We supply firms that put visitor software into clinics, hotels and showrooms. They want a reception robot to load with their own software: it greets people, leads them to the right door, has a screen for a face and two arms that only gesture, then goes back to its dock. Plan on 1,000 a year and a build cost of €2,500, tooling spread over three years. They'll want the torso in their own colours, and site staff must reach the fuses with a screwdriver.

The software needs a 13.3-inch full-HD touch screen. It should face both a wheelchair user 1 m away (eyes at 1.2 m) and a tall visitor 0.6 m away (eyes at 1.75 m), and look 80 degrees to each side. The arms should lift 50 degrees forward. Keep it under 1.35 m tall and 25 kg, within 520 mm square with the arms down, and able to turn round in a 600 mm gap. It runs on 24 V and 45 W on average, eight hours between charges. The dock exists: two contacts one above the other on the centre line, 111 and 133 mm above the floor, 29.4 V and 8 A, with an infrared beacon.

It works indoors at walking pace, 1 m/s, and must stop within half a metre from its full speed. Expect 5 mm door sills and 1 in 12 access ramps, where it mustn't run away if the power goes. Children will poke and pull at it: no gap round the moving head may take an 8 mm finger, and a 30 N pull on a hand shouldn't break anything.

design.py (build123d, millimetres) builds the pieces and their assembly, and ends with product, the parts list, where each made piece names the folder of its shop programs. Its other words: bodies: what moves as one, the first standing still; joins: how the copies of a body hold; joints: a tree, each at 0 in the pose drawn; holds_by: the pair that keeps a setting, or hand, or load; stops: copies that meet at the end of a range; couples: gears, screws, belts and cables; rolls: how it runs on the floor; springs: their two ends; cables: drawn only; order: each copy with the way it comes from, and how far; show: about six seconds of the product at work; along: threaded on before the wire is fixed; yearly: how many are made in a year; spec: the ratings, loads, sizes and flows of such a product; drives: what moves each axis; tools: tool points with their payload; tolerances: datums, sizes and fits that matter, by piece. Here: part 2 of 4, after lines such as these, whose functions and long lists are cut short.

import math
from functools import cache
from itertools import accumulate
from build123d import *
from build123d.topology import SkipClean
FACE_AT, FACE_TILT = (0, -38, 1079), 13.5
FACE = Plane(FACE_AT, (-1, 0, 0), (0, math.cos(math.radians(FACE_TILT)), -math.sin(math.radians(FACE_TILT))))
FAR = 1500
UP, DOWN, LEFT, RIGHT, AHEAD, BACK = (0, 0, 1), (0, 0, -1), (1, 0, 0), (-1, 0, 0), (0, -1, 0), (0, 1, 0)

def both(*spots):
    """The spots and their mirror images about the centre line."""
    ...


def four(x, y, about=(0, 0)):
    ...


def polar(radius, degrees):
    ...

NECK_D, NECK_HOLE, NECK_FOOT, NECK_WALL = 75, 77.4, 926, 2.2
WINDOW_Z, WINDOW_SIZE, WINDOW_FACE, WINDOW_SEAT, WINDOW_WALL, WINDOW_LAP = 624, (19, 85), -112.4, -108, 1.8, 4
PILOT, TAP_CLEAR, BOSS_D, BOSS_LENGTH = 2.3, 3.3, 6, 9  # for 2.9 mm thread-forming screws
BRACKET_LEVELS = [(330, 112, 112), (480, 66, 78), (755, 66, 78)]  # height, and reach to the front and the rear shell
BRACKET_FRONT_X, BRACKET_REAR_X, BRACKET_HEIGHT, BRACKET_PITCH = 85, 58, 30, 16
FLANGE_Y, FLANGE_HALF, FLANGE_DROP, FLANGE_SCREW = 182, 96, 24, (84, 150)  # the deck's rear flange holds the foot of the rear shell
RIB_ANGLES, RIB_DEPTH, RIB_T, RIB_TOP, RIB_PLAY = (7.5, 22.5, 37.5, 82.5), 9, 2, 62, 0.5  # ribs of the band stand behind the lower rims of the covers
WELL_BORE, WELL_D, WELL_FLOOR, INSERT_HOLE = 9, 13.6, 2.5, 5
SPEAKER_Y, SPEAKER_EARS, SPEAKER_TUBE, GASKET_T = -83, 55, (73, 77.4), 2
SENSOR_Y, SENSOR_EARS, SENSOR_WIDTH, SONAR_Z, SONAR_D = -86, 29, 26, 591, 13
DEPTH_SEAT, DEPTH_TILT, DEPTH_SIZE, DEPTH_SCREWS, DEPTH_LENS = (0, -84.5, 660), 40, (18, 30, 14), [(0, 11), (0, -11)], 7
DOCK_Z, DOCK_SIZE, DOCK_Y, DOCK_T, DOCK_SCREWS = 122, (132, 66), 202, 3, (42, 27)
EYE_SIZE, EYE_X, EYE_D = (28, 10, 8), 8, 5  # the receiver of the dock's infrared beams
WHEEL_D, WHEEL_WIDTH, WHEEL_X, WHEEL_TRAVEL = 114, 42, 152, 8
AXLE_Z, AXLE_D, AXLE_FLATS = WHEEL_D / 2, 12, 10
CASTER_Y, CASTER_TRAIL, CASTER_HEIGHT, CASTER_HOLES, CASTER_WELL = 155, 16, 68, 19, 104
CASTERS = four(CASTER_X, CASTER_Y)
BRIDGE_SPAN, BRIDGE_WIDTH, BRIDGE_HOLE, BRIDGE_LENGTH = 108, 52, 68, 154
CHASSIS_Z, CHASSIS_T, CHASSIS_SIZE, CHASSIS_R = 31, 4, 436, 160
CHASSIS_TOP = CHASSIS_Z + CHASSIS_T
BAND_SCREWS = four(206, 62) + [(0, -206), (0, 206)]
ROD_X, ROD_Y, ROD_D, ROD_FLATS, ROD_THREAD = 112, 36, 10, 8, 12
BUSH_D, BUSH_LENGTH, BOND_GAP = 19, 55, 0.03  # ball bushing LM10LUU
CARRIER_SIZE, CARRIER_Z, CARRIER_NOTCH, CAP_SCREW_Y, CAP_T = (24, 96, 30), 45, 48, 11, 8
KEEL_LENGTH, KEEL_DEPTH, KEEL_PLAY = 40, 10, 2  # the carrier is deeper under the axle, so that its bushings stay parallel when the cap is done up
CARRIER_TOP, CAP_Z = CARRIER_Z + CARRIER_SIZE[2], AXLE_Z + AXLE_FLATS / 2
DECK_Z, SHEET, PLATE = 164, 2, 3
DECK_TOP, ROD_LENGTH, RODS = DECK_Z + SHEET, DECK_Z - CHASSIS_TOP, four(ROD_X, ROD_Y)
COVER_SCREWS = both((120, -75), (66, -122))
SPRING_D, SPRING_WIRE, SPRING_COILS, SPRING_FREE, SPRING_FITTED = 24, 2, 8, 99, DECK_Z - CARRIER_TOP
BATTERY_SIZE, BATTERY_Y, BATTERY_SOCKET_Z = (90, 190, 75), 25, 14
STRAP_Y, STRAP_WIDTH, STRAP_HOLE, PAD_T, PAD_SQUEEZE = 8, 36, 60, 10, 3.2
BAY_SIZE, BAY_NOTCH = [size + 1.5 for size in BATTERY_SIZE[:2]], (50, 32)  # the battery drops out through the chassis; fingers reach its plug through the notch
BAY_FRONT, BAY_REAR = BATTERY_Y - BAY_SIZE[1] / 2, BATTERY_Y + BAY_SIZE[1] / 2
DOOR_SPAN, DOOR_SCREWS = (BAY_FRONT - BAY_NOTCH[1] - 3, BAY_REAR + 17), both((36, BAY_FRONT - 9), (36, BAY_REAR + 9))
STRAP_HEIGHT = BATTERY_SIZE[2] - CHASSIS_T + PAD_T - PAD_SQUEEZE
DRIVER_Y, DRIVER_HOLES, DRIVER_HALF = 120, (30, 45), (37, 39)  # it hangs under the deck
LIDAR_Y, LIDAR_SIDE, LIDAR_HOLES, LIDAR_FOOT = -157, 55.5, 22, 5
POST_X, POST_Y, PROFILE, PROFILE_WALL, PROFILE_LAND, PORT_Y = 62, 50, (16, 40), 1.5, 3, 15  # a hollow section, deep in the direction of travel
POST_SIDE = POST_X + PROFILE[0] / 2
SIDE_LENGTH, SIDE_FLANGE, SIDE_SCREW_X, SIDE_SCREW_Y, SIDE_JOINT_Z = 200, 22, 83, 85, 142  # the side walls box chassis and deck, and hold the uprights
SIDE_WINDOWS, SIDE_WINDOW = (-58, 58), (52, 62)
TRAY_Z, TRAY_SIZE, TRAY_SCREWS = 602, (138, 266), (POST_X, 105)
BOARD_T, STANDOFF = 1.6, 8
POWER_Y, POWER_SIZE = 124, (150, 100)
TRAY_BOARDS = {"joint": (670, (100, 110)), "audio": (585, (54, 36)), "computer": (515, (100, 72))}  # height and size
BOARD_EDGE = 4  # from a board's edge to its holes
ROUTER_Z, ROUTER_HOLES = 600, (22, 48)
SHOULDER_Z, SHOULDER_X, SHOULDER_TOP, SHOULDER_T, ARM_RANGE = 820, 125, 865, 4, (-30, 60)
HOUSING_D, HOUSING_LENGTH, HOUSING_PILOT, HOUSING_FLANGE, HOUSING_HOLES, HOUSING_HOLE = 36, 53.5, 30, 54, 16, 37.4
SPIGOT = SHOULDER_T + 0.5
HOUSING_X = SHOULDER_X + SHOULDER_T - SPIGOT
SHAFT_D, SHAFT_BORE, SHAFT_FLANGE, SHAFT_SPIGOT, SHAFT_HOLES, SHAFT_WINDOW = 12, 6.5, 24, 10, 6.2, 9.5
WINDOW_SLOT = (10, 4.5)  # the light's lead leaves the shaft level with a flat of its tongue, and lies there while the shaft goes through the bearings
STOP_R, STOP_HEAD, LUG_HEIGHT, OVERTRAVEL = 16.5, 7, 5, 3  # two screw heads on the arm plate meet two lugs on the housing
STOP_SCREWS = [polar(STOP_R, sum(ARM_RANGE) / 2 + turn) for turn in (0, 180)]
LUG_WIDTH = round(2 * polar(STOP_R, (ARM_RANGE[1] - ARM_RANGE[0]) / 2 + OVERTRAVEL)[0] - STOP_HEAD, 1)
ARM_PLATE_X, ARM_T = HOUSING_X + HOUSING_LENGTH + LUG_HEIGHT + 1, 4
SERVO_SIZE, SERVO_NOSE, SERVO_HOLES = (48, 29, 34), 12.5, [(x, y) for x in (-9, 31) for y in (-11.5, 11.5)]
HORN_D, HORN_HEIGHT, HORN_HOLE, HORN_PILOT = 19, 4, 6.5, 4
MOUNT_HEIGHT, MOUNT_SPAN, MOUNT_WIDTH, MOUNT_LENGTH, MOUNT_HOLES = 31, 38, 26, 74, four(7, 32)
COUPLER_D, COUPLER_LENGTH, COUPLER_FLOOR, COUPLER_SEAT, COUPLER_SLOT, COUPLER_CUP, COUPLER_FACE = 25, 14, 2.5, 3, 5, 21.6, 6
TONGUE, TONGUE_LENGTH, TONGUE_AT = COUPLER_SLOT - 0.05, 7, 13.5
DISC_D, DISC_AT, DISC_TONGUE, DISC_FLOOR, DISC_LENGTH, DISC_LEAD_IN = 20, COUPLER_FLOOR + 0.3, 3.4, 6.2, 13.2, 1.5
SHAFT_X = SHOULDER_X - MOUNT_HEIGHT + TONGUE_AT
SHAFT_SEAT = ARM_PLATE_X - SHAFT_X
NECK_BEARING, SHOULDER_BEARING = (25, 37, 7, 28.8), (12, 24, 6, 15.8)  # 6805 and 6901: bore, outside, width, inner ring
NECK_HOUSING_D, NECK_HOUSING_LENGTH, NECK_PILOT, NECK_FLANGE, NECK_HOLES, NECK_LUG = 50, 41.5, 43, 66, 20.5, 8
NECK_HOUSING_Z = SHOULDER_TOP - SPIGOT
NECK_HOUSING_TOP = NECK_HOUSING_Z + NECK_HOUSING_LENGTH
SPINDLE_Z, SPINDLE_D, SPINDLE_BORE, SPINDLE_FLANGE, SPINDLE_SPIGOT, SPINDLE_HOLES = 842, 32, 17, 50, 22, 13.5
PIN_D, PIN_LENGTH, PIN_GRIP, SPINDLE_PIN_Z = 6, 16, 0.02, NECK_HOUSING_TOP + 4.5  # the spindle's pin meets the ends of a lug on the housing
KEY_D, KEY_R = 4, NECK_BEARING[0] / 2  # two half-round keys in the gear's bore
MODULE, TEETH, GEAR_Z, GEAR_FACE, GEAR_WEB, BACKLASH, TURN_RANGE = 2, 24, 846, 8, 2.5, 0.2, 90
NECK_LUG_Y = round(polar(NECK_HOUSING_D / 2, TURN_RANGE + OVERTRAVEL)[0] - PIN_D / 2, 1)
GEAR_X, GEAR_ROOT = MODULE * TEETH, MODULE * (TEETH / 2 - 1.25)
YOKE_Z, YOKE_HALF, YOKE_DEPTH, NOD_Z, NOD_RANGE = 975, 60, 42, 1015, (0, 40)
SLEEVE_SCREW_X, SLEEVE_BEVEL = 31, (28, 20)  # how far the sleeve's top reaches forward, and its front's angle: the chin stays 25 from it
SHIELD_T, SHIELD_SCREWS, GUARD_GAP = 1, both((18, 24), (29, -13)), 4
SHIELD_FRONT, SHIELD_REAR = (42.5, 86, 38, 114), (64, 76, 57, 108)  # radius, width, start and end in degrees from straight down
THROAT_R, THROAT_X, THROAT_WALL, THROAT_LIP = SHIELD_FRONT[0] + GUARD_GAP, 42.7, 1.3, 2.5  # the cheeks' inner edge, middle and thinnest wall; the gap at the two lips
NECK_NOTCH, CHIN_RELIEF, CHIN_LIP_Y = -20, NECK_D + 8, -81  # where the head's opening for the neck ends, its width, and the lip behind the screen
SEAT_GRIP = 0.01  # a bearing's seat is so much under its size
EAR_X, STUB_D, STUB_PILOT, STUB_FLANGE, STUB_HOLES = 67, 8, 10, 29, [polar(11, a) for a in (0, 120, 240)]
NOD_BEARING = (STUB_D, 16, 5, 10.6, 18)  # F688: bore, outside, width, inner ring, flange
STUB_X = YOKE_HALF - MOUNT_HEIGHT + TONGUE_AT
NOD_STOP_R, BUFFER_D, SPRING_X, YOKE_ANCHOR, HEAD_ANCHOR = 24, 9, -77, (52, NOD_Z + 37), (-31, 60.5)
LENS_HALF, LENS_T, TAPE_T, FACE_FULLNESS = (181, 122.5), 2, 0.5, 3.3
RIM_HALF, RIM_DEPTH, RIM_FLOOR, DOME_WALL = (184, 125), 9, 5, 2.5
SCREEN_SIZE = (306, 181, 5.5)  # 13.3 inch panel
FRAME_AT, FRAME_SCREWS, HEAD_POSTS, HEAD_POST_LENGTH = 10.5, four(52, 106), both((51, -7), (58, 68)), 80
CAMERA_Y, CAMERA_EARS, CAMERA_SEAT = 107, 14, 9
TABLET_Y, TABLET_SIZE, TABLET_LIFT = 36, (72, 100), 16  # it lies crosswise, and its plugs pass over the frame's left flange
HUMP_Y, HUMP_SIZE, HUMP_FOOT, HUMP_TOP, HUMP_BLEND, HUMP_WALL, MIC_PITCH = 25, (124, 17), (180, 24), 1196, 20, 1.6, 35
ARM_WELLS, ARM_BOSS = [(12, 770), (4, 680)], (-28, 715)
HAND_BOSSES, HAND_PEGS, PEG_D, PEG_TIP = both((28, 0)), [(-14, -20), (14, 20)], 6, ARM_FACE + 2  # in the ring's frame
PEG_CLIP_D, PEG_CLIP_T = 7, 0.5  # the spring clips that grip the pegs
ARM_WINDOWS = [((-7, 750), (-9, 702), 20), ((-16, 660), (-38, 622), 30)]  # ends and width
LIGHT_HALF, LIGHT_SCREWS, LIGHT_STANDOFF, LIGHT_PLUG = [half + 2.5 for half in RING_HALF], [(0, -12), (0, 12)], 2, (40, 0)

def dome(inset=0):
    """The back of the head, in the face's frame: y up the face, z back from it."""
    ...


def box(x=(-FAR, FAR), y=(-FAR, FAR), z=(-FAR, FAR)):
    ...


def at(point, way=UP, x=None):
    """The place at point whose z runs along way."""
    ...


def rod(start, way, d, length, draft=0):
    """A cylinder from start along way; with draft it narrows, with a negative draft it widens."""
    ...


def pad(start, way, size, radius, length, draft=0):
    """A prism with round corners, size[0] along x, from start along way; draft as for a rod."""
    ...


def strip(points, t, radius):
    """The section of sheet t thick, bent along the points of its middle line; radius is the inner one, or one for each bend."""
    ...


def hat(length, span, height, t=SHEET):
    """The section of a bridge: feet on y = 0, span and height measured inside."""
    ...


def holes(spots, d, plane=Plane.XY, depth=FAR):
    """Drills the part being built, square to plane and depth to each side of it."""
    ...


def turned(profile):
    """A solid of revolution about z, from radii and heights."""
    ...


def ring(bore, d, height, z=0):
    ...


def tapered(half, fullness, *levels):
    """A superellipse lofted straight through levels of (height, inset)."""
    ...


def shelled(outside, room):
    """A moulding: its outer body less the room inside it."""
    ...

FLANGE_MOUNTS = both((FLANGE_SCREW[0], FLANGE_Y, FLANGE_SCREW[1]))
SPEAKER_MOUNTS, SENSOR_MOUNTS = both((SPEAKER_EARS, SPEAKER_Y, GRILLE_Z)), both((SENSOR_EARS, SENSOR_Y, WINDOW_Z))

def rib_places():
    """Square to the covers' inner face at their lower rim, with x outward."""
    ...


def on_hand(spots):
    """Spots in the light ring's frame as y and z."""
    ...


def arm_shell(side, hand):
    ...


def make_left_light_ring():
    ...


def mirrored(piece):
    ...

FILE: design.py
def make_left_inner_arm():
    return arm_shell(-1, False)


def make_left_outer_arm():
    return arm_shell(1, False)


def make_left_inner_hand():
    return arm_shell(-1, True)


def make_left_outer_hand():
    return arm_shell(1, True)


def make_right_inner_arm():
    return mirrored(make_left_inner_arm())


def make_right_outer_arm():
    return mirrored(make_left_outer_arm())


def make_right_inner_hand():
    return mirrored(make_left_inner_hand())


def make_right_outer_hand():
    return mirrored(make_left_outer_hand())


def make_right_light_ring():
    return mirrored(make_left_light_ring())


def make_arm_plate():
    """In its own plane, x is the robot's y and y its z, from the shoulder."""
    def local(spots):
        return [(y, z - SHOULDER_Z) for y, z in spots]
    with BuildPart() as plate:
        with BuildSketch():
            Polygon(*local([(-26, 846), (-40, 700), (-62, 640), (-135, 568), (-104, 522), (-34, 574), (17, 668), (26, 846)]), align=None)
            fillet(vertices(), 20)
            for *ends, width in ARM_WINDOWS:
                first, last = map(Vector, local(ends))
                SlotCenterPoint((first + last) / 2, last, width, mode=Mode.SUBTRACT)
        extrude(amount=ARM_T)
        holes(STOP_SCREWS, 4)
        holes([(0, 0)], SHAFT_SPIGOT + 0.2)
        holes(four(SHAFT_HOLES, SHAFT_HOLES) + local([*ARM_WELLS, ARM_BOSS, *on_hand(HAND_BOSSES)]), 3.4)
        holes(local(on_hand(HAND_PEGS)), PEG_CLIP_D)
        holes(local(on_hand(LIGHT_SCREWS)), 4.2)
    return plate.part


# ---------------------------------------------------------------- head
NOD_IN_FACE = FACE.to_local_coords(Vector(0, 0, NOD_Z))
POST_END = FRAME_AT + SHEET + HEAD_POST_LENGTH


def chin_relief():
    return pad((0, -RIM_HALF[1], RIM_FLOOR), UP, (CHIN_RELIEF, 24), 2, 8, -10)


def about_nod(radius):
    return rod((-FAR, NOD_IN_FACE.Y, NOD_IN_FACE.Z), LEFT, 2 * radius, 2 * FAR)


def fin(x, y, z, t, height, draft):
    """A wall of the throat along y from z up; x is its middle, y its two ends."""
    return pad((x, sum(y) / 2, z), UP, (t, y[1] - y[0]), t / 2 - 0.1, height, draft)


SCREEN_BACK, SCREEN_EDGE = LENS_T + SCREEN_SIZE[2], -SCREEN_SIZE[1] / 2 - 1
STEP_Z, STEP_WALL, CHEEK_EDGE, THROAT_JOINT = SCREEN_BACK + 0.7, 1.6, (-120, -114.5), 50  # the step behind the screen, the cheeks' lower edge, and where they meet the back's


def chin_throat():
    """Two cheeks beside the neck, each with a gusset, and between them a step that passes behind the screen and ends in a lip at the shield."""
    root, top, low, foot = RIM_FLOOR - 1, STEP_Z + STEP_WALL, SCREEN_EDGE - STEP_WALL, THROAT_WALL + 0.9
    behind = CHIN_LIP_Y + STEP_WALL
    lip = NOD_IN_FACE.Z - math.sqrt((SHIELD_FRONT[0] + THROAT_LIP) ** 2 - (behind - NOD_IN_FACE.Y) ** 2)
    with BuildPart() as step:
        with BuildSketch(Plane.YZ):
            Polygon((low - 0.2, root), (SCREEN_EDGE - 0.05, root), (SCREEN_EDGE + 0.25, STEP_Z), (behind + 0.1, STEP_Z), (behind, lip),
                    (CHIN_LIP_Y + 0.1, lip), (CHIN_LIP_Y, top), (low + 1, top), (low, top - 1), align=None)
        extrude(amount=CHIN_RELIEF, both=True)
        add(pad((0, low, 0), UP, (2 * THROAT_X + foot + 0.6, 60), 1, 2 * lip, 0.6), mode=Mode.INTERSECT)
    with BuildPart() as cheek:
        with BuildSketch(Plane.YZ):
            Polygon((CHEEK_EDGE[0], root), (low + 0.6, root), (low + 0.6, top - 0.6), (behind - 0.6, top - 0.6), (behind - 1, THROAT_JOINT), (CHEEK_EDGE[1], THROAT_JOINT), align=None)
        extrude(amount=CHIN_RELIEF)
        add(fin(THROAT_X, (-RIM_HALF[1], NOD_IN_FACE.Y), root, foot, THROAT_JOINT, 0.55), mode=Mode.INTERSECT)
        add(about_nod(THROAT_R), mode=Mode.SUBTRACT)
    with BuildPart() as gusset:
        with BuildSketch(Plane.XZ):
            Polygon((THROAT_X, root), (THROAT_X + 11, root), (THROAT_X + 2, THROAT_JOINT - 6), (THROAT_X, THROAT_JOINT - 6), align=None)
        extrude(amount=RIM_HALF[1])
        add(pad((0, CHEEK_EDGE[1] + 0.5, root), UP, (2 * CHIN_RELIEF, foot - 0.2), 0.9, THROAT_JOINT, 0.55), mode=Mode.INTERSECT)
    side = cheek.part + gusset.part
    return [step.part, side, side.mirror(Plane.YZ)]


def make_head_rim():
    inner = DOME_WALL + 0.9
    with BuildPart() as rim:
        add(tapered(RIM_HALF, FACE_FULLNESS, (0, 1), (0.6, 0.5), (RIM_DEPTH, 0)))
        add(tapered(RIM_HALF, FACE_FULLNESS, (RIM_DEPTH - 1, inner), (RIM_DEPTH + 2, inner + 0.2)))
        add(tapered(LENS_HALF, FACE_FULLNESS, (-1, -0.6), (LENS_T + TAPE_T, -0.5)), mode=Mode.SUBTRACT)
        add(tapered(RIM_HALF, FACE_FULLNESS, (RIM_FLOOR, inner + 1.5), (RIM_DEPTH + 3, inner + 1.3)), mode=Mode.SUBTRACT)
        add([rod((x, y, FRAME_AT), DOWN, BOSS_D + 0.4, FRAME_AT - RIM_FLOOR + 0.5, -1) for x, y in FRAME_SCREWS])
        add([rod((x, y, CAMERA_SEAT), DOWN, 4.8, CAMERA_SEAT - RIM_FLOOR + 0.5, -1) for x, y in both((CAMERA_EARS, CAMERA_Y))])
        add(pad((0, 0, 0), UP, (SCREEN_SIZE[0] + 2, SCREEN_SIZE[1] + 2), 3, RIM_FLOOR + 0.1), mode=Mode.SUBTRACT)
        add(chin_relief(), mode=Mode.SUBTRACT)
        add(chin_throat())
        holes(FRAME_SCREWS, PILOT)
        holes(both((CAMERA_EARS, CAMERA_Y)), 1.7)
        holes([(0, CAMERA_Y)], 8)
    return rim.part


def head_back_form():
    outside = (dome() & box(z=(RIM_DEPTH + 0.2, FAR))).cut(*(rod((x, y, POST_END + WELL_FLOOR), UP, WELL_BORE, 45, -1) for x, y in HEAD_POSTS))
    room = dome(DOME_WALL).cut(*(rod((x, y, POST_END), UP, WELL_D - 0.6, 45, -1) for x, y in HEAD_POSTS))
    lip = NOD_IN_FACE.Z + math.sqrt((SHIELD_REAR[0] + THROAT_LIP) ** 2 - (NECK_NOTCH - 1 - NOD_IN_FACE.Y) ** 2)
    cheeks = [fin(x, (-RIM_HALF[1], NECK_NOTCH + 1.5), THROAT_JOINT + 0.6, THROAT_WALL, 85, -0.55) - about_nod(THROAT_R) for x in (THROAT_X, -THROAT_X)]
    room = room.cut(*cheeks).cut(pad((0, NECK_NOTCH, lip), UP, (2 * THROAT_X, 1.8), 0.5, 25, -0.6))  # the throat goes on round the neck's opening
    neck = pad((0, NECK_NOTCH - 60, 6), UP, (CHIN_RELIEF + 1, 120), 10, 126, 1)
    vents = [pad((x, 10, 118), UP, (3.4, 44), 1.6, 14, 1) for x in range(-32, 33, 8)]
    return outside, room.fuse(neck, *vents, *(rod((x, y, POST_END - 1), UP, 4.5, 4.5) for x, y in HEAD_POSTS))


MIC_LEAD = ((0, HUMP_Y, HUMP_TOP), 6)  # where the microphones' lead passes, and its hole


def make_head_back():
    with BuildPart() as back:
        add(shelled(*head_back_form()))
        add(FACE.to_local_coords(rod(MIC_LEAD[0], DOWN, MIC_LEAD[1], 20)), mode=Mode.SUBTRACT)
    return back.part


MICS = [(MIC_PITCH * (k - 1.5), HUMP_Y) for k in range(4)]


def microphone_cover_form():
    """A low ridge whose ends slope into the crown of the head."""
    forms, drop = [], 24
    for inset in (0, HUMP_WALL):
        (length, width), (foot_length, foot_width), top = HUMP_SIZE, HUMP_FOOT, HUMP_TOP - inset
        with BuildPart() as hump:
            with BuildSketch(Plane.XZ.offset(-HUMP_Y)):
                with Locations((0, top - drop / 2)):
                    Trapezoid(foot_length - inset / 2, drop, math.degrees(math.atan2(2 * drop, foot_length - length)))
                fillet(vertices().group_by(Axis.Y)[-1], HUMP_BLEND - inset)
            extrude(amount=foot_width, both=True)
            with BuildSketch(Plane.YZ):
                with Locations((HUMP_Y, top - drop / 2)):
                    Trapezoid(foot_width - 2 * inset, drop + 2, math.degrees(math.atan2(2 * drop, foot_width - width)))
            extrude(amount=foot_length, both=True, mode=Mode.INTERSECT)
            fillet([edge for edge in hump.edges() if edge.center().Z > top - drop + 1 and abs(edge.center().Y - HUMP_Y) > 1], 5 - inset)
        forms.append(hump.part)
    return forms[0], forms[1].fuse(*(rod((x, y, HUMP_TOP - 2), UP, 1.5, 3) for x, y in MICS))


def make_microphone_cover():
    with BuildPart() as cover:
        add(shelled(*microphone_cover_form()))
        add(Location(FACE) * dome(), mode=Mode.SUBTRACT)
    return cover.part


def sleeve_body(inset=0):
    """Its front leans back under the chin; inset gives the room inside it."""
    reach, angle = SLEEVE_BEVEL
    bevel = at((0, -reach, YOKE_Z), (0, *polar(-1, -angle))) * box(z=(-inset, FAR))
    return rod((0, 0, NECK_FOOT), UP, NECK_D + 0.6 - 2 * inset, YOKE_Z - NECK_FOOT - inset, 0.8) - bevel


def make_neck_sleeve():
    with BuildPart() as sleeve:
        add(sleeve_body())
        fillet(sleeve.edges().group_by(Axis.Z)[-1], 2)
        add(sleeve_body(NECK_WALL), mode=Mode.SUBTRACT)
        add([rod((x, 0, YOKE_Z - 8), UP, 5.4, 7, -1) for x, _ in both((SLEEVE_SCREW_X, 0))])
        holes([(0, 0)], SPINDLE_FLANGE + 2)
        holes(both((SLEEVE_SCREW_X, 0)), PILOT)
        holes(SHIELD_SCREWS, 4)
    return sleeve.part


def gear_blank():
    """Involute teeth on a rim and web, with a tooth on +x."""
    pitch = MODULE * TEETH / 2
    base, root, tip = pitch * math.cos(math.radians(20)), GEAR_ROOT, pitch + MODULE

    def half_angle(r):
        pressure = math.acos(base / max(r, base))
        return math.degrees((math.pi * MODULE / 2 - BACKLASH / 2) / (2 * pitch) + math.tan(math.radians(20)) - math.radians(20) - math.tan(pressure) + pressure)
    with BuildPart() as gear:
        with BuildSketch():
            with BuildLine():
                for turn in (360 * k / TEETH for k in range(TEETH)):
                    for way in (-1, 1):
                        Line(*(polar(r, turn + way * half_angle(r)) for r in (root, base)))
                        ThreePointArc(*(polar(r, turn + way * half_angle(r)) for r in (base, pitch, tip)))
                    Line(*(polar(tip, turn + way * half_angle(tip)) for way in (-1, 1)))
                    Line(polar(root, turn + half_angle(root)), polar(root, turn + 360 / TEETH - half_angle(root)))
            make_face()
        extrude(amount=GEAR_FACE)
        add(rod((0, 0, 0), UP, 2 * root - 4, GEAR_FACE - GEAR_WEB, 1), mode=Mode.SUBTRACT)
    return gear.part


def make_spindle_gear():
    top, bore = NECK_HOUSING_Z - GEAR_Z, NECK_BEARING[0] / 2 + 0.14
    with BuildPart() as gear:
        add(gear_blank())
        add(turned([(0, 0), (15, 0), (15.1, GEAR_FACE - 1), (15, top - 1.2), (NECK_BEARING[3] / 2 - 0.2, top), (0, top)]))
        add(rod((0, 0, 0), UP, 2 * bore, top).cut(*(rod((0, way * (KEY_R + 0.1), -1), UP, KEY_D - 0.02, GEAR_FACE + 1) for way in (1, -1))), mode=Mode.SUBTRACT)
    return gear.part


def make_servo_gear():
    top = SHOULDER_TOP - HORN_HEIGHT - GEAR_Z
    with BuildPart() as gear:
        add(Rot(0, 0, 180 / TEETH) * gear_blank())
        add([rod((0, 0, GEAR_FACE - 1), UP, 22.8, top - GEAR_FACE, 1), rod((0, 0, top - 1), UP, HORN_D, 1)])
        add(rod((0, 0, 0), UP, 18.8, top - GEAR_WEB, 1), mode=Mode.SUBTRACT)
        holes([polar(HORN_HOLE, 90 * k) for k in range(4)], 2.8)
        holes([(0, 0)], HORN_PILOT + 0.1)
    return gear.part


# ---------------------------------------------------------------- sheet metal
def board_holes(size, about=(0, 0)):
    return four(size[0] / 2 - BOARD_EDGE, size[1] / 2 - BOARD_EDGE, about)


BRIDGES = [Pos(x, y, CHASSIS_TOP) * Rot(0, 0, math.degrees(math.atan2(y, x)) + 90) for x, y in CASTERS]
BRIDGE_SCREWS = [tuple((bridge * Pos(way * BRIDGE_HOLE, 0)).position)[:2] for bridge in BRIDGES for way in (1, -1)]
UPRIGHTS, UPRIGHT_SCREWS, STRAP_SCREWS = both((POST_X, POST_Y)), four(POST_X, PORT_Y, (0, POST_Y)), both((STRAP_HOLE, STRAP_Y))
DRIVER_SCREWS, LIDAR_SCREWS = four(*DRIVER_HOLES, (0, DRIVER_Y)), four(LIDAR_HOLES, LIDAR_HOLES, (0, LIDAR_Y))
SIDE_SCREWS = [(way * SIDE_SCREW_X, k * SIDE_SCREW_Y) for way in (1, -1) for k in (-1, 0, 1)]
SIDE_LEVELS, BRACKET_SCREW_LEVELS = ([z + k * BRACKET_PITCH / 2 for z in levels for k in (-1, 1)] for levels in ([SIDE_JOINT_Z], [level[0] for level in BRACKET_LEVELS]))
POWER_SCREWS = board_holes(POWER_SIZE, (0, POWER_Y))
TRAY_STANDOFFS = [spot for z, size in TRAY_BOARDS.values() for spot in board_holes(size, (0, z))]
TABLET_SCREWS = board_holes(TABLET_SIZE[::-1], (0, TABLET_Y))
SONAR_SCREWS, DEPTH_PLANE = both((6, 0)), Plane(DEPTH_SEAT, LEFT, (0, *polar(-1, DEPTH_TILT)))
M3_CLINCH, M4_CLINCH = 4.2, 5.4  # holes for self-clinching nuts and standoffs

def make_chassis_plate():
    with BuildPart() as plate:
        with BuildSketch():
            RectangleRounded(CHASSIS_SIZE, CHASSIS_SIZE, CHASSIS_R)
            with Locations(*both((WHEEL_X, 0))):
                RectangleRounded(WHEEL_WIDTH + 8, WHEEL_D + 6, 6, mode=Mode.SUBTRACT)
            with Locations(*both((ROD_X + CARRIER_SIZE[0] / 2, 0))):
                RectangleRounded(2 * (CARRIER_SIZE[0] + KEEL_PLAY), KEEL_LENGTH + 2 * KEEL_PLAY, KEEL_PLAY, mode=Mode.SUBTRACT)
            with Locations((0, BATTERY_Y)):
                RectangleRounded(*BAY_SIZE, 6, mode=Mode.SUBTRACT)
            with Locations((0, BAY_FRONT)):
                RectangleRounded(BAY_NOTCH[0], 2 * BAY_NOTCH[1], 10, mode=Mode.SUBTRACT)
            with Locations(*rib_places()):
                RectangleRounded(2 * RIB_DEPTH + 3, RIB_T + 4, 1.5, mode=Mode.SUBTRACT)
        extrude(amount=CHASSIS_T)
        holes(CASTERS, CASTER_WELL)
        holes(RODS + UPRIGHT_SCREWS, 5.5)
        holes(SIDE_SCREWS, 4.5)
        holes(DOOR_SCREWS, M4_CLINCH)
        holes(BRIDGE_SCREWS + BAND_SCREWS + STRAP_SCREWS, 4)
    return plate.part


def make_battery_door():
    with BuildPart() as door:
        with BuildSketch():
            with Locations((0, sum(DOOR_SPAN) / 2)):
                RectangleRounded(BAY_SIZE[0] + 3, DOOR_SPAN[1] - DOOR_SPAN[0], 10)
        extrude(amount=SHEET)
        holes(DOOR_SCREWS, 4.8)
    return door.part


def bridged(length, span, height, width):
    """A hat of sheet, along x, with round corners to its feet."""
    return Solid.extrude(Plane.XZ.offset(-width / 2) * hat(length, span, height), (0, -width, 0)) & pad((0, 0, -1), UP, (length, width), 5, height + 5)


def make_caster_bridge():
    with BuildPart() as bridge:
        add(bridged(BRIDGE_LENGTH, BRIDGE_SPAN, CASTER_HEIGHT - CHASSIS_TOP, BRIDGE_WIDTH))
        holes(both((BRIDGE_HOLE, 0)), 5)
        holes(four(CASTER_HOLES, CASTER_HOLES), M4_CLINCH)
    return bridge.part


def make_battery_strap():
    with BuildPart() as strap:
        add(bridged(2 * STRAP_HOLE + 14, BAY_SIZE[0], STRAP_HEIGHT, STRAP_WIDTH))
        holes(both((STRAP_HOLE, 0)), 5)
    return strap.part


PAD_SIZE, GASKET_DS = (BATTERY_SIZE[0] - 15, STRAP_WIDTH - 2), (SPEAKER_TUBE[0] - 2, SPEAKER_TUBE[1] + 2)


def make_battery_pad():
    with BuildPart() as foam:
        with BuildSketch():
            RectangleRounded(*PAD_SIZE, 3)
        extrude(amount=PAD_T)
    return foam.part


def make_speaker_gasket():
    with BuildPart() as foam:
        with BuildSketch():
            Circle(GASKET_DS[1] / 2)
            Circle(GASKET_DS[0] / 2, mode=Mode.SUBTRACT)
        extrude(amount=GASKET_T)
    return foam.part


def make_axle_cap():
    with BuildPart() as cap:
        with BuildSketch():
            RectangleRounded(CARRIER_SIZE[0], CARRIER_NOTCH - 2, 3)
        extrude(amount=CAP_T)
        holes([(0, CAP_SCREW_Y), (0, -CAP_SCREW_Y)], 5.5)
    return cap.part


def make_side_wall():
    """The left one: a channel whose flanges turn outward. It has the upright's holes at both ends, and so serves on the right too."""
    x, tip, low, high = POST_SIDE + SHEET / 2, POST_SIDE + SIDE_FLANGE, CHASSIS_TOP + SHEET / 2, DECK_Z - SHEET / 2
    with BuildPart() as wall:
        with BuildSketch(Plane.XZ):
            add(strip([(tip, low), (x, low), (x, high), (tip, high)], SHEET, SHEET))
        extrude(amount=SIDE_LENGTH / 2, both=True)
        fillet(wall.edges().filter_by(Axis.Z).group_by(Axis.X)[-1], 5)
        with BuildSketch(Plane.YZ.offset(POST_SIDE)):
            with Locations(*((y, CHASSIS_TOP + 22 + SIDE_WINDOW[1] / 2) for y in SIDE_WINDOWS)):
                RectangleRounded(*SIDE_WINDOW, 20)
        extrude(amount=SHEET, mode=Mode.SUBTRACT)
        holes(SIDE_SCREWS[:3], M4_CLINCH)
        holes(both(*((POST_Y, z) for z in SIDE_LEVELS)), 4.5, Plane.YZ)
    return wall.part


LOOM_HOLES, DECK_OUTLINE = both((26, 48)), [(60, -190), (138, -90), (138, 70), (FLANGE_HALF, FLANGE_Y - 12)]


def make_deck():
    root, fold = DECK_OUTLINE[-1][1], FLANGE_Y - SHEET / 2
    with BuildPart() as deck:
        with BuildSketch():
            Polygon(*DECK_OUTLINE, *((-x, y) for x, y in DECK_OUTLINE[::-1]), align=None)
            fillet([v for v in vertices() if v.Y < root], 15)
            with Locations(*UPRIGHTS):
                RectangleRounded(PROFILE[0] + 1.2, PROFILE[1] + 1.2, 1, mode=Mode.SUBTRACT)
            with Locations((0, -25)):
                RectangleRounded(100, 84, 20, mode=Mode.SUBTRACT)
        extrude(amount=SHEET)
        with BuildSketch(Plane.YZ):
            add(strip([(root, SHEET / 2), (fold, SHEET / 2), (fold, -FLANGE_DROP)], SHEET, SHEET))
        extrude(amount=FLANGE_HALF, both=True)
        fillet(deck.edges().filter_by(Axis.Y).group_by(Axis.Z)[0], 5)
        holes([(x, z - DECK_Z) for x, _, z in FLANGE_MOUNTS], M4_CLINCH, Plane.XZ)
        holes(RODS, 6)  # the rods' upper ends stay where the carriers have set them
        holes(SIDE_SCREWS, 4.8)
        holes(LOOM_HOLES, 26)
        holes(COVER_SCREWS + DRIVER_SCREWS, M4_CLINCH)
        holes(LIDAR_SCREWS + POWER_SCREWS, M3_CLINCH)
    return deck.part


def make_board_tray():
    """In its own plane, x is the robot's -x and y its z."""
    with BuildPart() as tray:
        with BuildSketch():
            with Locations((0, TRAY_Z)):
                RectangleRounded(*TRAY_SIZE, 5)
        extrude(amount=SHEET)
        holes(four(*TRAY_SCREWS, (0, TRAY_Z)), 4.8)
        holes(TRAY_STANDOFFS, M3_CLINCH)
        holes(four(*ROUTER_HOLES, (0, ROUTER_Z)), 3.4)
    return tray.part


def shell_bracket(reach, rear_reach):
    """A Z of sheet on the left upright: its front tab turns out, its rear tab in."""
    x, front, rear = POST_SIDE + SHEET / 2, SHEET / 2 - reach, rear_reach - SHEET / 2
    with BuildPart() as bracket:
        with BuildSketch(Plane.XY.offset(-BRACKET_HEIGHT / 2)):
            add(strip([(BRACKET_FRONT_X + 7.5, front), (x, front), (x, rear), (BRACKET_REAR_X - 8, rear)], SHEET, SHEET))
        extrude(amount=BRACKET_HEIGHT)
        fillet([e for k in (0, -1) for e in bracket.edges().filter_by(Axis.Y).group_by(Axis.X)[k]], 7)
        holes([(POST_Y, way * BRACKET_PITCH / 2) for way in (1, -1)], 4.5, Plane.YZ)
        holes([(BRACKET_REAR_X, 0)], M4_CLINCH, Plane.XZ)
        with BuildSketch(Plane.XZ.offset(reach)):
            with Locations((BRACKET_FRONT_X, 0)):
                SlotOverall(7, 4.8, rotation=90)
        extrude(amount=-SHEET, mode=Mode.SUBTRACT)
    return bracket.part


def make_skirt_bracket():
    return shell_bracket(*BRACKET_LEVELS[0][1:])


def make_shell_bracket():
    return shell_bracket(*BRACKET_LEVELS[1][1:])


def make_sensor_bracket():
    """An upright strip with two ears; its top is bent back under the depth camera, and forward again as the camera's seat."""
    y, end = SENSOR_Y + SHEET / 2, DEPTH_SIZE[1] / 2 + 2
    tip, heel = (DEPTH_PLANE.from_local_coords((0, reach, -SHEET / 2)) for reach in (end, -end - 3))
    knee = heel + DEPTH_PLANE.z_dir * ((y - heel.Y) / DEPTH_PLANE.z_dir.Y)
    with BuildPart() as bracket:
        with BuildSketch(Plane.YZ):
            add(strip([(y, SONAR_Z - 10), *((p.Y, p.Z) for p in (knee, heel, tip))], SHEET, SHEET))
        extrude(amount=SENSOR_WIDTH / 2, both=True)
        ends = bracket.edges().filter_by(lambda edge: abs(edge.length - SHEET) < 0.01).group_by(Axis.Z)
        fillet(ends[0] + ends[-1], 3)
        add(pad((0, SENSOR_Y, WINDOW_Z), BACK, (2 * SENSOR_EARS + 12, 12), 3, SHEET))
        holes([(x, SONAR_Z) for x, _ in SONAR_SCREWS] + [(x, z) for x, _, z in SENSOR_MOUNTS], 3.4, Plane.XZ)
        holes([(0, SONAR_Z + 7)], 5, Plane.XZ)
        holes(DEPTH_SCREWS, 3.4, DEPTH_PLANE, 2 * SHEET)
        holes([(0, 0)], 12, DEPTH_PLANE, 2 * SHEET)
    return bracket.part


def channel(half, top, legs, depth, t, radius):
    """A U of sheet along y: its web's outer face at z = top, its legs from half outward, running to z = legs."""
    x, z = half + t / 2, top + math.copysign(t / 2, legs - top)
    return Solid.extrude(Plane.XZ.offset(-depth / 2) * strip([(-x, legs), (-x, z), (x, z), (x, legs)], t, radius), (0, -depth, 0))


NECK_DRIVE = at((GEAR_X, 0, SHOULDER_TOP), DOWN, LEFT)
SHOULDER_DRIVES = [at((way * (SHOULDER_X - MOUNT_HEIGHT), 0, SHOULDER_Z), (way, 0, 0), DOWN) for way in (1, -1)]
NOD_DRIVE = at((YOKE_HALF - MOUNT_HEIGHT, 0, NOD_Z), LEFT, UP)
MOUNT_SCREWS = [(y, z) for z, y in MOUNT_HOLES]


def make_shoulder_plate():
    axis = Plane.YZ.shift_origin((0, 0, SHOULDER_Z))
    with BuildPart() as plate:
        add(channel(SHOULDER_X, SHOULDER_TOP, SHOULDER_Z - 30, MOUNT_LENGTH + 2, SHOULDER_T, SHOULDER_T))
        fillet(plate.edges().filter_by(Axis.X).group_by(Axis.Z)[0], 14)
        add([pad((x, y - 4, SHOULDER_TOP), DOWN, (PROFILE[0] + 10, PROFILE[1] + 14), 5, SHOULDER_T) for x, y in UPRIGHTS])
        holes(UPRIGHT_SCREWS, 5.5)
        holes([(0, 0)], NECK_PILOT + 0.2)
        holes(four(NECK_HOLES, NECK_HOLES), 3)
        holes([(GEAR_X, 0)], HORN_D + 1)
        holes([(GEAR_X + x, y) for x, y in SERVO_HOLES], 3.4)  # their play lets the gears be set in mesh
        holes([(0, 0)], HOUSING_PILOT + 0.3, axis)
        holes(four(HOUSING_HOLES, HOUSING_HOLES), 3, axis)
        holes(MOUNT_SCREWS, 3.6, axis)
    return plate.part


def make_servo_bracket():
    """The servo's face lies on z = 0, the feet at the mount's height."""
    with BuildPart() as bracket:
        add(Pos(0, 0, MOUNT_HEIGHT) * Rot(180, 0, 90) * bridged(MOUNT_LENGTH, MOUNT_SPAN, MOUNT_HEIGHT - SHEET, MOUNT_WIDTH))
        add(pad((22, 0, 0), UP, (30, MOUNT_SPAN - 2 * SHEET - 1), 4, SHEET))
        holes([(0, 0)], HORN_D + 1)
        holes(SERVO_HOLES, 3.4)
        holes(MOUNT_HOLES, M3_CLINCH)
    return bracket.part


NOD_STOP = (-NOD_STOP_R, NOD_Z)
CHEEK = [(YOKE_DEPTH / 2, -32), (YOKE_DEPTH / 2, -24), (37, -13), (37, 13), (0, 22), (-37, 13), (-37, -13), (-YOKE_DEPTH / 2, -24), (-YOKE_DEPTH / 2, -32)]


def make_yoke():
    axis = Plane.YZ.shift_origin((0, 0, NOD_Z))
    tail = [(YOKE_ANCHOR[0] + y, YOKE_ANCHOR[1] - NOD_Z + z) for y, z in ((10, 4), (-5, 10))]
    with BuildPart() as yoke:
        add(channel(YOKE_HALF, YOKE_Z, NOD_Z + CHEEK[0][1], YOKE_DEPTH, PLATE, 4))
        add(pad((0, 15, YOKE_Z), UP, (SHIELD_REAR[1], 30), 4, PLATE))
        for x, corners in ((YOKE_HALF, CHEEK), (-YOKE_HALF - PLATE, CHEEK[:3] + tail + CHEEK[4:])):
            with BuildSketch(axis.offset(x)):
                Polygon(*corners, align=None)
                fillet([v for v in vertices() if v.Y > CHEEK[0][1]], 6)
            extrude(amount=PLATE)
        holes([(0, 0)], SPINDLE_SPIGOT + 0.3)
        holes(four(SPINDLE_HOLES, SPINDLE_HOLES), 4.5)
        holes(both((SLEEVE_SCREW_X, 0)), 3.4)
        holes(SHIELD_SCREWS, 3)
        holes([(0, 0)], NOD_BEARING[1] - SEAT_GRIP, axis)
        holes(MOUNT_SCREWS, 3.6, axis.offset(YOKE_HALF), 5)
        holes([NOD_STOP], M4_CLINCH, Plane.YZ.offset(-YOKE_HALF), 5)
        holes([YOKE_ANCHOR], 3, Plane.YZ.offset(-YOKE_HALF), 5)
    return yoke.part


def shield_curve(way, radius, start, end):
    """Corners of the middle line, from the foot to the front (-1) or the rear (1): a knee, the curve's corner and a short flat."""
    middle, foot, sweep = radius - SHIELD_T / 2, YOKE_Z + PLATE + SHIELD_T / 2 - NOD_Z, end - start
    first, last = Vector(polar(middle, start - 90)), Vector(polar(middle, end - 90))
    knee = first - Vector(polar(1, start)) * ((first.Y - foot) / math.sin(math.radians(start)))
    corner = Vector(polar(middle / math.cos(math.radians(sweep / 2)), start + sweep / 2 - 90))
    return [(way * p.X, p.Y) for p in (knee, corner, last + Vector(polar(3, end)))]


def make_neck_shield():
    """A foot on the yoke, and a curve about the nod axis at each end."""
    (front_r, width, *front), (rear_r, rear_width, *rear), foot = SHIELD_FRONT, SHIELD_REAR, Plane.XY.offset(YOKE_Z + PLATE)
    line = shield_curve(-1, front_r, *front)[::-1] + shield_curve(1, rear_r, *rear)
    with BuildPart() as shield:
        with BuildSketch(Plane.YZ.shift_origin((0, 0, NOD_Z))):
            add(strip(line, SHIELD_T, [front_r - SHIELD_T, SHIELD_T, SHIELD_T, rear_r - SHIELD_T]))
        extrude(amount=width / 2, both=True)
        add([box(sorted((way * rear_width / 2, way * width)), (YOKE_DEPTH / 2, FAR)) for way in (1, -1)], mode=Mode.SUBTRACT)
        holes(SHIELD_SCREWS, 3.4, foot, 2)
        holes(four(SPINDLE_HOLES, SPINDLE_HOLES) + both((SLEEVE_SCREW_X, 0)), 8, foot, 2)
        holes([(0, 0)], SPINDLE_SPIGOT + 2, foot, 2)
    return shield.part


STUBS = [at((way * STUB_X, 0, NOD_Z), (way, 0, 0), UP) for way in (1, -1)]
STUB_SCREWS = [stub * Pos(x, y, EAR_X + SHEET + PLATE - STUB_X) for stub in STUBS for x, y in STUB_HOLES]


def make_head_frame():
    """In the face's frame; its ears carry the nod stubs."""
    half, (_, low, deep) = FRAME_SCREWS[-1][1] + 6, NOD_IN_FACE
    lip = FRAME_AT + 14
    with BuildPart() as frame:
        add(channel(EAR_X, FRAME_AT, lip, 2 * half, SHEET, SHEET))
        for x in (EAR_X, -EAR_X - SHEET):
            with BuildSketch(Plane.YZ.offset(x)):
                Polygon((low - 36, lip), (low - 22, deep + 22), (low + 30, deep + 22), (low + 58, lip), align=None)
                fillet([v for v in vertices() if v.Y > lip + 1], 14)
            extrude(amount=SHEET, dir=LEFT)
        for y, size in ((half, (56, 26)), (-67, (2 * THROAT_X + 4.6, 110))):
            add(pad((0, y, FRAME_AT), UP, size, 5, SHEET), mode=Mode.SUBTRACT)
        holes(FRAME_SCREWS, 3.5)
        holes(HEAD_POSTS, 4.5)
        holes(TABLET_SCREWS, M3_CLINCH)
        holes([(low, deep)], STUB_PILOT + 0.2, Plane.YZ)
        for screw in STUB_SCREWS:
            x, y, z = FACE.to_local_coords(screw.position)
            holes([(y, z)], M3_CLINCH, Plane.YZ.offset(x), 8)
        side = Plane.YZ.offset(EAR_X)
        holes([HEAD_ANCHOR], M3_CLINCH, side, 5)
        with BuildSketch(side.shift_origin((EAR_X, low, deep))):
            middle = -90 - FACE_TILT
            SlotArc(Edge.make_circle(NOD_STOP_R, start_angle=middle - NOD_RANGE[1] - OVERTRAVEL, end_angle=middle - NOD_RANGE[0]), BUFFER_D + 1)
        extrude(amount=SHEET, mode=Mode.SUBTRACT)
    return frame.part


# ---------------------------------------------------------------- machined pieces
CARRIER_R, NOTCH_FLOOR, AXLE_SLOT, AXLE_SLOT_FLOOR = 4, CAP_Z - 0.2 - CARRIER_Z, AXLE_D + 0.1, CAP_Z - AXLE_FLATS - CARRIER_Z
CAP_THREAD, CAP_CORE, CAP_CORE_DEPTH = 14, 4.2, 17  # the blind M5 holes of the cap's screws


def make_wheel_carrier():
    """About the rods' plane; its ends stand on z = 0, and its keel reaches below."""
    width, length, height = CARRIER_SIZE
    with BuildPart() as carrier:
        with BuildSketch():
            RectangleRounded(width, length, CARRIER_R)
        extrude(amount=height)
        with BuildSketch():
            Rectangle(width, KEEL_LENGTH)
        extrude(amount=-KEEL_DEPTH)
        add(box(y=(-CARRIER_NOTCH / 2, CARRIER_NOTCH / 2), z=(NOTCH_FLOOR, FAR)), mode=Mode.SUBTRACT)
        add(box(y=(-AXLE_SLOT / 2, AXLE_SLOT / 2), z=(AXLE_SLOT_FLOOR, FAR)), mode=Mode.SUBTRACT)
        holes([(0, ROD_Y), (0, -ROD_Y)], BUSH_D)
        for d, depth in ((5, CAP_THREAD), (CAP_CORE, CAP_CORE_DEPTH)):
            holes([(0, CAP_SCREW_Y), (0, -CAP_SCREW_Y)], d, Plane.XY.offset(NOTCH_FLOOR), depth)
    return carrier.part


UPRIGHT_LENGTH, UPRIGHT_PORT, UPRIGHT_THREAD = SHOULDER_TOP - SHOULDER_T - CHASSIS_TOP, 4.2, 16
# Tapped M4 holes set the heights of side walls, shell brackets and tray: start, way and depth.
UPRIGHT_TAPS = [*(((PROFILE[0] / 2, 0, z - CHASSIS_TOP), RIGHT, PROFILE[0] + 2) for z in SIDE_LEVELS + BRACKET_SCREW_LEVELS),
                *(((0, -PROFILE[1] / 2, TRAY_Z + way * TRAY_SCREWS[1] - CHASSIS_TOP), BACK, 10) for way in (-1, 1))]


def upright_section():
    """A tube with a screw port behind each narrow face and a land for threads along each wide one."""
    width, depth = PROFILE
    with BuildSketch() as chamber:
        Rectangle(width - 2 * PROFILE_WALL, depth - 2 * PROFILE_WALL)
        for way in (1, -1):
            SlotCenterPoint((0, way * depth / 2), (0, way * PORT_Y), UPRIGHT_PORT + 2 * PROFILE_WALL, mode=Mode.SUBTRACT)
        with Locations(*both((width / 2, 0))):
            Rectangle(2 * PROFILE_LAND, 8, mode=Mode.SUBTRACT)
        fillet([v for v in vertices() if abs(abs(v.Y) - PORT_Y) > 0.1], 0.7)
    with BuildSketch() as section:
        RectangleRounded(width, depth, PROFILE_WALL)
        add(chamber.sketch, mode=Mode.SUBTRACT)
        with Locations((0, PORT_Y), (0, -PORT_Y)):
            Circle(UPRIGHT_PORT / 2, mode=Mode.SUBTRACT)
    return section.sketch.face()


def make_upright():
    section = upright_section()
    with BuildPart() as upright:
        extrude(section, UPRIGHT_LENGTH, dir=UP)
        add([rod((0, y, z), way, 5, UPRIGHT_THREAD) for y in (PORT_Y, -PORT_Y) for z, way in ((0, UP), (UPRIGHT_LENGTH, DOWN))], mode=Mode.SUBTRACT)
        add([rod(start, way, 4, depth) for start, way, depth in UPRIGHT_TAPS], mode=Mode.SUBTRACT)
    return upright.part


def housing_profiles(pilot, flange, d, length, bearing, lug):
    """Outside and bore of a flanged bearing housing, from its spigot up to the top of its stop lugs."""
    seat, width, top = (bearing[1] - SEAT_GRIP) / 2, bearing[2], length + lug
    return ([(pilot / 2 - 0.5, 0), (pilot / 2, 0.5), (pilot / 2, SPIGOT), (flange / 2, SPIGOT), (flange / 2, SPIGOT + PLATE), (d / 2, SPIGOT + PLATE),
             (d / 2, top - 0.5), (d / 2 - 0.5, top)],
            [(seat + 0.4, 0), (seat, 0.4), (seat, width), (seat - 1, width), (seat - 1, length - width), (seat, length - width),
             (seat, length - 0.5), (seat + 0.5, length), (seat + 0.5, top)])


SHOULDER_HOUSING = housing_profiles(HOUSING_PILOT, HOUSING_FLANGE, HOUSING_D, HOUSING_LENGTH, SHOULDER_BEARING, LUG_HEIGHT)
NECK_HOUSING = housing_profiles(NECK_PILOT, NECK_FLANGE, NECK_HOUSING_D, NECK_HOUSING_LENGTH, NECK_BEARING, NECK_LUG)
SHOULDER_FLANKS, NECK_FLANKS = [(1, LUG_WIDTH / 2), (-1, LUG_WIDTH / 2)], [(1, NECK_LUG_Y)]  # the side along y that is cut away, and from where


def housing(profiles, screws, flanks):
    length = profiles[1][-2][1]
    with BuildPart() as piece:
        add(turned(profiles[0] + profiles[1][::-1]))
        holes(four(screws, screws), 3.4)
        add([box(y=sorted((way * flank, way * FAR)), z=(length, FAR)) for way, flank in flanks], mode=Mode.SUBTRACT)
    return piece.part


def make_shoulder_housing():
    return housing(SHOULDER_HOUSING, HOUSING_HOLES, SHOULDER_FLANKS)


def make_neck_housing():
    return housing(NECK_HOUSING, NECK_HOLES, NECK_FLANKS)


def tongue_cuts(length=TONGUE_LENGTH):
    return [box(y=sorted((way * TONGUE / 2, way * 20)), z=(-1, length)) for way in (1, -1)]


def shaft_profile():
    r, nose, flange = SHAFT_D / 2 - 0.005, HOUSING_X + HOUSING_LENGTH - SHAFT_X, SHAFT_FLANGE / 2
    return [(r - 0.5, 0), (r, 0.5), (r, nose), (7.5, nose), (7.5, nose + 1), (flange, nose + 1), (flange, SHAFT_SEAT), (SHAFT_SPIGOT / 2, SHAFT_SEAT),
            (SHAFT_SPIGOT / 2, SHAFT_SEAT + ARM_T - 0.4), (SHAFT_SPIGOT / 2 - 0.4, SHAFT_SEAT + ARM_T)]


SHAFT_BORE_TIP = TONGUE_LENGTH + 1
CLIP_GROOVE = (10, HOUSING_X - SHAFT_X - 1.45, 1.25)  # DIN 6799 10: diameter, start, width


def make_shoulder_shaft():
    end = SHAFT_SEAT + ARM_T
    with BuildPart() as shaft:
        add(turned([(0, 0), *shaft_profile(), (SHAFT_BORE / 2, end), (SHAFT_BORE / 2, SHAFT_BORE_TIP + 0.3 * SHAFT_BORE), (0, SHAFT_BORE_TIP)]))
        add(ring(CLIP_GROOVE[0], 20, CLIP_GROOVE[2], CLIP_GROOVE[1]), mode=Mode.SUBTRACT)
        add(tongue_cuts(), mode=Mode.SUBTRACT)
        with BuildSketch(Plane((0, -TONGUE / 2, SHAFT_WINDOW), UP, AHEAD)):
            SlotOverall(*WINDOW_SLOT)
        extrude(amount=SHAFT_D, mode=Mode.SUBTRACT)
        holes(four(SHAFT_HOLES, SHAFT_HOLES), 3, Plane.XY.offset(SHAFT_SEAT - 2.5), 2.5)
    return shaft.part


def stub_profile():
    r, shoulder, seat = STUB_D / 2 - 0.005, YOKE_HALF + PLATE + 1.3 - STUB_X, EAR_X + SHEET - STUB_X
    return [(r - 0.5, 0), (r, 0.5), (r, shoulder), (STUB_PILOT / 2, shoulder), (STUB_PILOT / 2, seat), (STUB_FLANGE / 2, seat),
            (STUB_FLANGE / 2, seat + PLATE - 0.4), (STUB_FLANGE / 2 - 0.4, seat + PLATE)]


def make_nod_stub():
    profile = stub_profile()
    with BuildPart() as stub:
        add(turned([(0, 0), *profile, (0, profile[-1][1])]))
        add(tongue_cuts(), mode=Mode.SUBTRACT)
        holes(STUB_HOLES, 3.4)
    return stub.part


def make_coupler():
    screws = [(0, HORN_HOLE), (0, -HORN_HOLE)]
    with BuildPart() as coupler:
        with BuildSketch():
            Circle(COUPLER_D / 2)
        extrude(amount=COUPLER_LENGTH)
        add(rod((0, 0, COUPLER_FACE), UP, COUPLER_CUP, COUPLER_LENGTH), mode=Mode.SUBTRACT)
        add(box(y=(-COUPLER_SLOT / 2, COUPLER_SLOT / 2), z=(COUPLER_FLOOR, FAR)), mode=Mode.SUBTRACT)
        holes([(0, 0)], HORN_PILOT + 0.1)
        holes(screws, 2.8)
        add([rod((x, y, COUPLER_SEAT), UP, 5, COUPLER_LENGTH) for x, y in screws], mode=Mode.SUBTRACT)
    return coupler.part


def make_coupler_disc():
    """Its tongue runs along x, its slot along y; it is greased."""
    half, mouth = COUPLER_SLOT / 2, DISC_LENGTH - DISC_LEAD_IN
    flank = [(half, DISC_FLOOR), (half, mouth), (half + DISC_LEAD_IN, DISC_LENGTH)]
    with BuildPart() as disc:
        with BuildSketch():
            Circle(DISC_D / 2)
        extrude(amount=DISC_LENGTH)
        add(tongue_cuts(DISC_TONGUE), mode=Mode.SUBTRACT)
        with BuildSketch(Plane.XZ):
            Polygon(*flank, *((-x, z) for x, z in flank[::-1]), align=None)
        extrude(amount=DISC_D, both=True, mode=Mode.SUBTRACT)
    return disc.part


def spindle_profile():
    r, shoulder, top, flange = NECK_BEARING[0] / 2 - 0.005, NECK_HOUSING_TOP - SPINDLE_Z, YOKE_Z - SPINDLE_Z, SPINDLE_FLANGE / 2
    return [(r - 0.6, 0), (r, 0.6), (r, shoulder), (14, shoulder), (14, shoulder + 1), (SPINDLE_D / 2, shoulder + 1), (SPINDLE_D / 2, top - 6),
            (flange, top - 6), (flange, top), (SPINDLE_SPIGOT / 2, top), (SPINDLE_SPIGOT / 2, top + PLATE - 0.4), (SPINDLE_SPIGOT / 2 - 0.4, top + PLATE)]


KEYWAY_LENGTH = GEAR_Z + GEAR_FACE + 1 - SPINDLE_Z
CIRCLIP_GROOVE = (23.9, GEAR_Z - SPINDLE_Z - 1.35, 1.3)  # DIN 471 25: diameter, start, width


def make_neck_spindle():
    profile = spindle_profile()
    with BuildPart() as spindle:
        add(turned([(SPINDLE_BORE / 2, 0), *profile, (SPINDLE_BORE / 2, profile[-1][1])]))
        add(ring(CIRCLIP_GROOVE[0], 40, CIRCLIP_GROOVE[2], CIRCLIP_GROOVE[1]), mode=Mode.SUBTRACT)
        add([rod((0, way * KEY_R, 0), UP, KEY_D, KEYWAY_LENGTH) for way in (1, -1)], mode=Mode.SUBTRACT)
        add(rod((0, 0, SPINDLE_PIN_Z - SPINDLE_Z), BACK, PIN_D - PIN_GRIP, 20), mode=Mode.SUBTRACT)
        holes(four(SPINDLE_HOLES, SPINDLE_HOLES), 4)
    return spindle.part


def coil(d, wire, length):  # drawn as the tube that the coils fill, without closed ends or hooks
    with BuildPart() as spring:
        add(ring(d - 2 * wire, d, length))
    return spring.part


def make_wheel_spring():
    return coil(SPRING_D, SPRING_WIRE, SPRING_FITTED)


# The head stands above its axis, so its moment changes sign over a nod. So does the spring's, whose posts lie in line with the axis at half the range.
# In every pose about 0.15 N m is left that lifts the chin, as a touch on the screen does, and keeps the play of the drive closed.
SPRING_ENDS = [Vector(SPRING_X, *YOKE_ANCHOR), FACE.from_local_coords((-SPRING_X, *HEAD_ANCHOR))]
ANCHOR_D, ANCHOR_TIP, ANCHOR_THREAD, BALANCE_D, BALANCE_WIRE, BALANCE_COILS, BALANCE_FREE = 5, 6, 4, 12, 1.4, 13, 37
BALANCE_LENGTH = (SPRING_ENDS[1] - SPRING_ENDS[0]).length + ANCHOR_D  # inside its hooks, which go round the posts


def make_balance_spring():
    return coil(BALANCE_D, BALANCE_WIRE, BALANCE_LENGTH)


# ---------------------------------------------------------------- circuit boards
def bare_board(size):
    with BuildPart() as board:
        with BuildSketch():
            RectangleRounded(*size, 3)
        extrude(amount=BOARD_T)
        holes(board_holes(size), 3.2)
    return board.part


def make_power_board():
    return bare_board(POWER_SIZE)


def make_joint_board():
    return bare_board(TRAY_BOARDS["joint"][1])


def make_audio_board():
    return bare_board(TRAY_BOARDS["audio"][1])

def make_light_board():
    """An oval of four arcs that reaches under the light ring."""
    a, b = LIGHT_HALF
    end, side = ((a * a + b * b + way * (a - b) * math.hypot(a, b)) / (2 * half) for way, half in ((-1, a), (1, b)))
    with BuildPart() as board:
        with BuildSketch():
            for way, mode in ((1, Mode.ADD), (-1, Mode.INTERSECT)):
                with Locations((0, way * (side - b))):
                    Circle(side, mode=mode)
            fillet(vertices(), end)
        extrude(amount=BOARD_T)
        holes(HAND_BOSSES + HAND_PEGS + [(x, -y) for x, y in HAND_PEGS], BOSS_D + 3)
        holes(LIGHT_SCREWS, 3.2)
    return board.part


# ---------------------------------------------------------------- bought parts
HEADS = {"ISO4762": {2.5: (4.5, 2.5, 2), 3: (5.5, 3, 2.5), 4: (7, 4, 3), 5: (8.5, 5, 4)}, "ISO7380": {3: (5.7, 1.65, 2), 4: (7.6, 2.2, 2.5), 5: (9.5, 2.75, 3)},
         "TAPPING": {2.2: (4.2, 1.8, 1.4), 2.9: (5.5, 2.4, 2)}}  # across, high, key
POST_THREAD = 12


@cache
def screw(name):
    """A screw by its standard's name; its head bears on z = 0."""
    kind, size = name.split()
    d, length = map(float, size.lstrip("M").split("x"))
    across, high, key = HEADS[kind][d]
    crown = {"ISO4762": [(across / 2, 0.9 * high), (0.45 * across, high)], "ISO7380": [(across / 2, 0.15 * high), (0.44 * across, 0.45 * high), (0.22 * across, high)],
             "TAPPING": [(across / 2, 0.55 * high), (0.33 * across, high)]}[kind]
    point = (0.1 * d, 0.8 * d) if kind == "TAPPING" else (0.38 * d, 0.12 * d)
    with BuildPart() as piece:
        add(turned([(0, -length), (point[0], -length), (d / 2, point[1] - length), (d / 2, 0), (across / 2, 0), *crown, (0, high)]))
        with BuildSketch(Plane.XY.offset(high)):
            RegularPolygon(key / 2, 6, major_radius=False)
        extrude(amount=-0.55 * high, mode=Mode.SUBTRACT)
    return piece.part


def hexagon(flats, height, bore):
    with BuildPart() as piece:
        with BuildSketch():
            RegularPolygon(flats / 2, 6, major_radius=False)
            Circle(bore / 2, mode=Mode.SUBTRACT)
        extrude(amount=height)
    return piece.part


def clinch_nut(d, shank, across, high):
    return turned([(d / 2, -0.9), (shank / 2, -0.9), (shank / 2, 0), (across / 2, 0), (across / 2, high), (d / 2, high)])


def dowel():
    return turned([(0, 0), (PIN_D / 2 - 0.6, 0), (PIN_D / 2, 0.6), (PIN_D / 2, PIN_LENGTH - 0.6), (PIN_D / 2 - 0.6, PIN_LENGTH), (0, PIN_LENGTH)])


def peg_clip():
    """Its flange lies on z = 0 and its barbs spring out behind the arm plate; the teeth in its bore are drawn as a tight tube."""
    bore, r, barb = PEG_D / 2 - 0.03, PEG_CLIP_D / 2, ARM_T + 0.05
    with BuildPart() as clip:
        add(turned([(bore, -PEG_CLIP_T), (r + 1.3, -PEG_CLIP_T), (r + 1.3, 0), (r, 0), (r, barb), (r + 0.35, barb), (r - 0.2, barb + 1.4), (bore, barb + 1.4)]))
        add([box(x=(-0.7, 0.7), z=(0, FAR)), box(y=(-0.7, 0.7), z=(0, FAR)), box((0, FAR), (-0.7, 0.7))], mode=Mode.SUBTRACT)
    return clip.part


def bearing(bore, d, width, inner, flange=0):
    """Inner ring, and outer ring with its shields."""
    rim, race = d / 2 - 0.2 * (d - bore) / 2 - 0.3, inner / 2 + 0.05
    lip = [(d / 2, width - 1.1), (flange / 2, width - 1.1), (flange / 2, width)] if flange else [(d / 2, width)]
    return ring(bore, inner, width), turned([(race, 0.3), (rim, 0.3), (rim, 0), (d / 2, 0), *lip, (rim, width), (rim, width - 0.3), (race, width - 0.3)])


def open_ring(bore, d, t, gap):
    return ring(bore, d, t) - box((0, 30), (-gap / 2, gap / 2))


def guide_rod():
    """A stock linear shaft with tapped ends; the spanner flats lie above the bushing's stroke."""
    r, top = ROD_D / 2 - 0.01, ROD_LENGTH
    with BuildPart() as shaft:
        add(turned([(0, ROD_THREAD), (2.5, ROD_THREAD), (2.5, 0), (r - 0.5, 0), (r, 0.5), (r, top - 0.5), (r - 0.5, top), (2.5, top), (2.5, top - ROD_THREAD), (0, top - ROD_THREAD)]))
        add([box(y=sorted((way * ROD_FLATS / 2, way * ROD_D)), z=(top - 24, top - 16)) for way in (1, -1)], mode=Mode.SUBTRACT)
    return shaft.part


def battery():
    """Its socket lies sunk in its front end."""
    return block(BATTERY_SIZE, 5) - pad((0, -BATTERY_SIZE[1] / 2, BATTERY_SOCKET_Z), BACK, (16, 8.4), 1, 8)


def beacon_receiver():
    """Behind a panel whose inner face is z = 0."""
    return pad((0, 0, 0), DOWN, EYE_SIZE[:2], 1, EYE_SIZE[2]) + [rod((x, y, 0), UP, EYE_D, DOCK_T) for x, y in both((EYE_X, 0))]


AXLE_END = ROD_X - CARRIER_SIZE[0] / 2 - 1
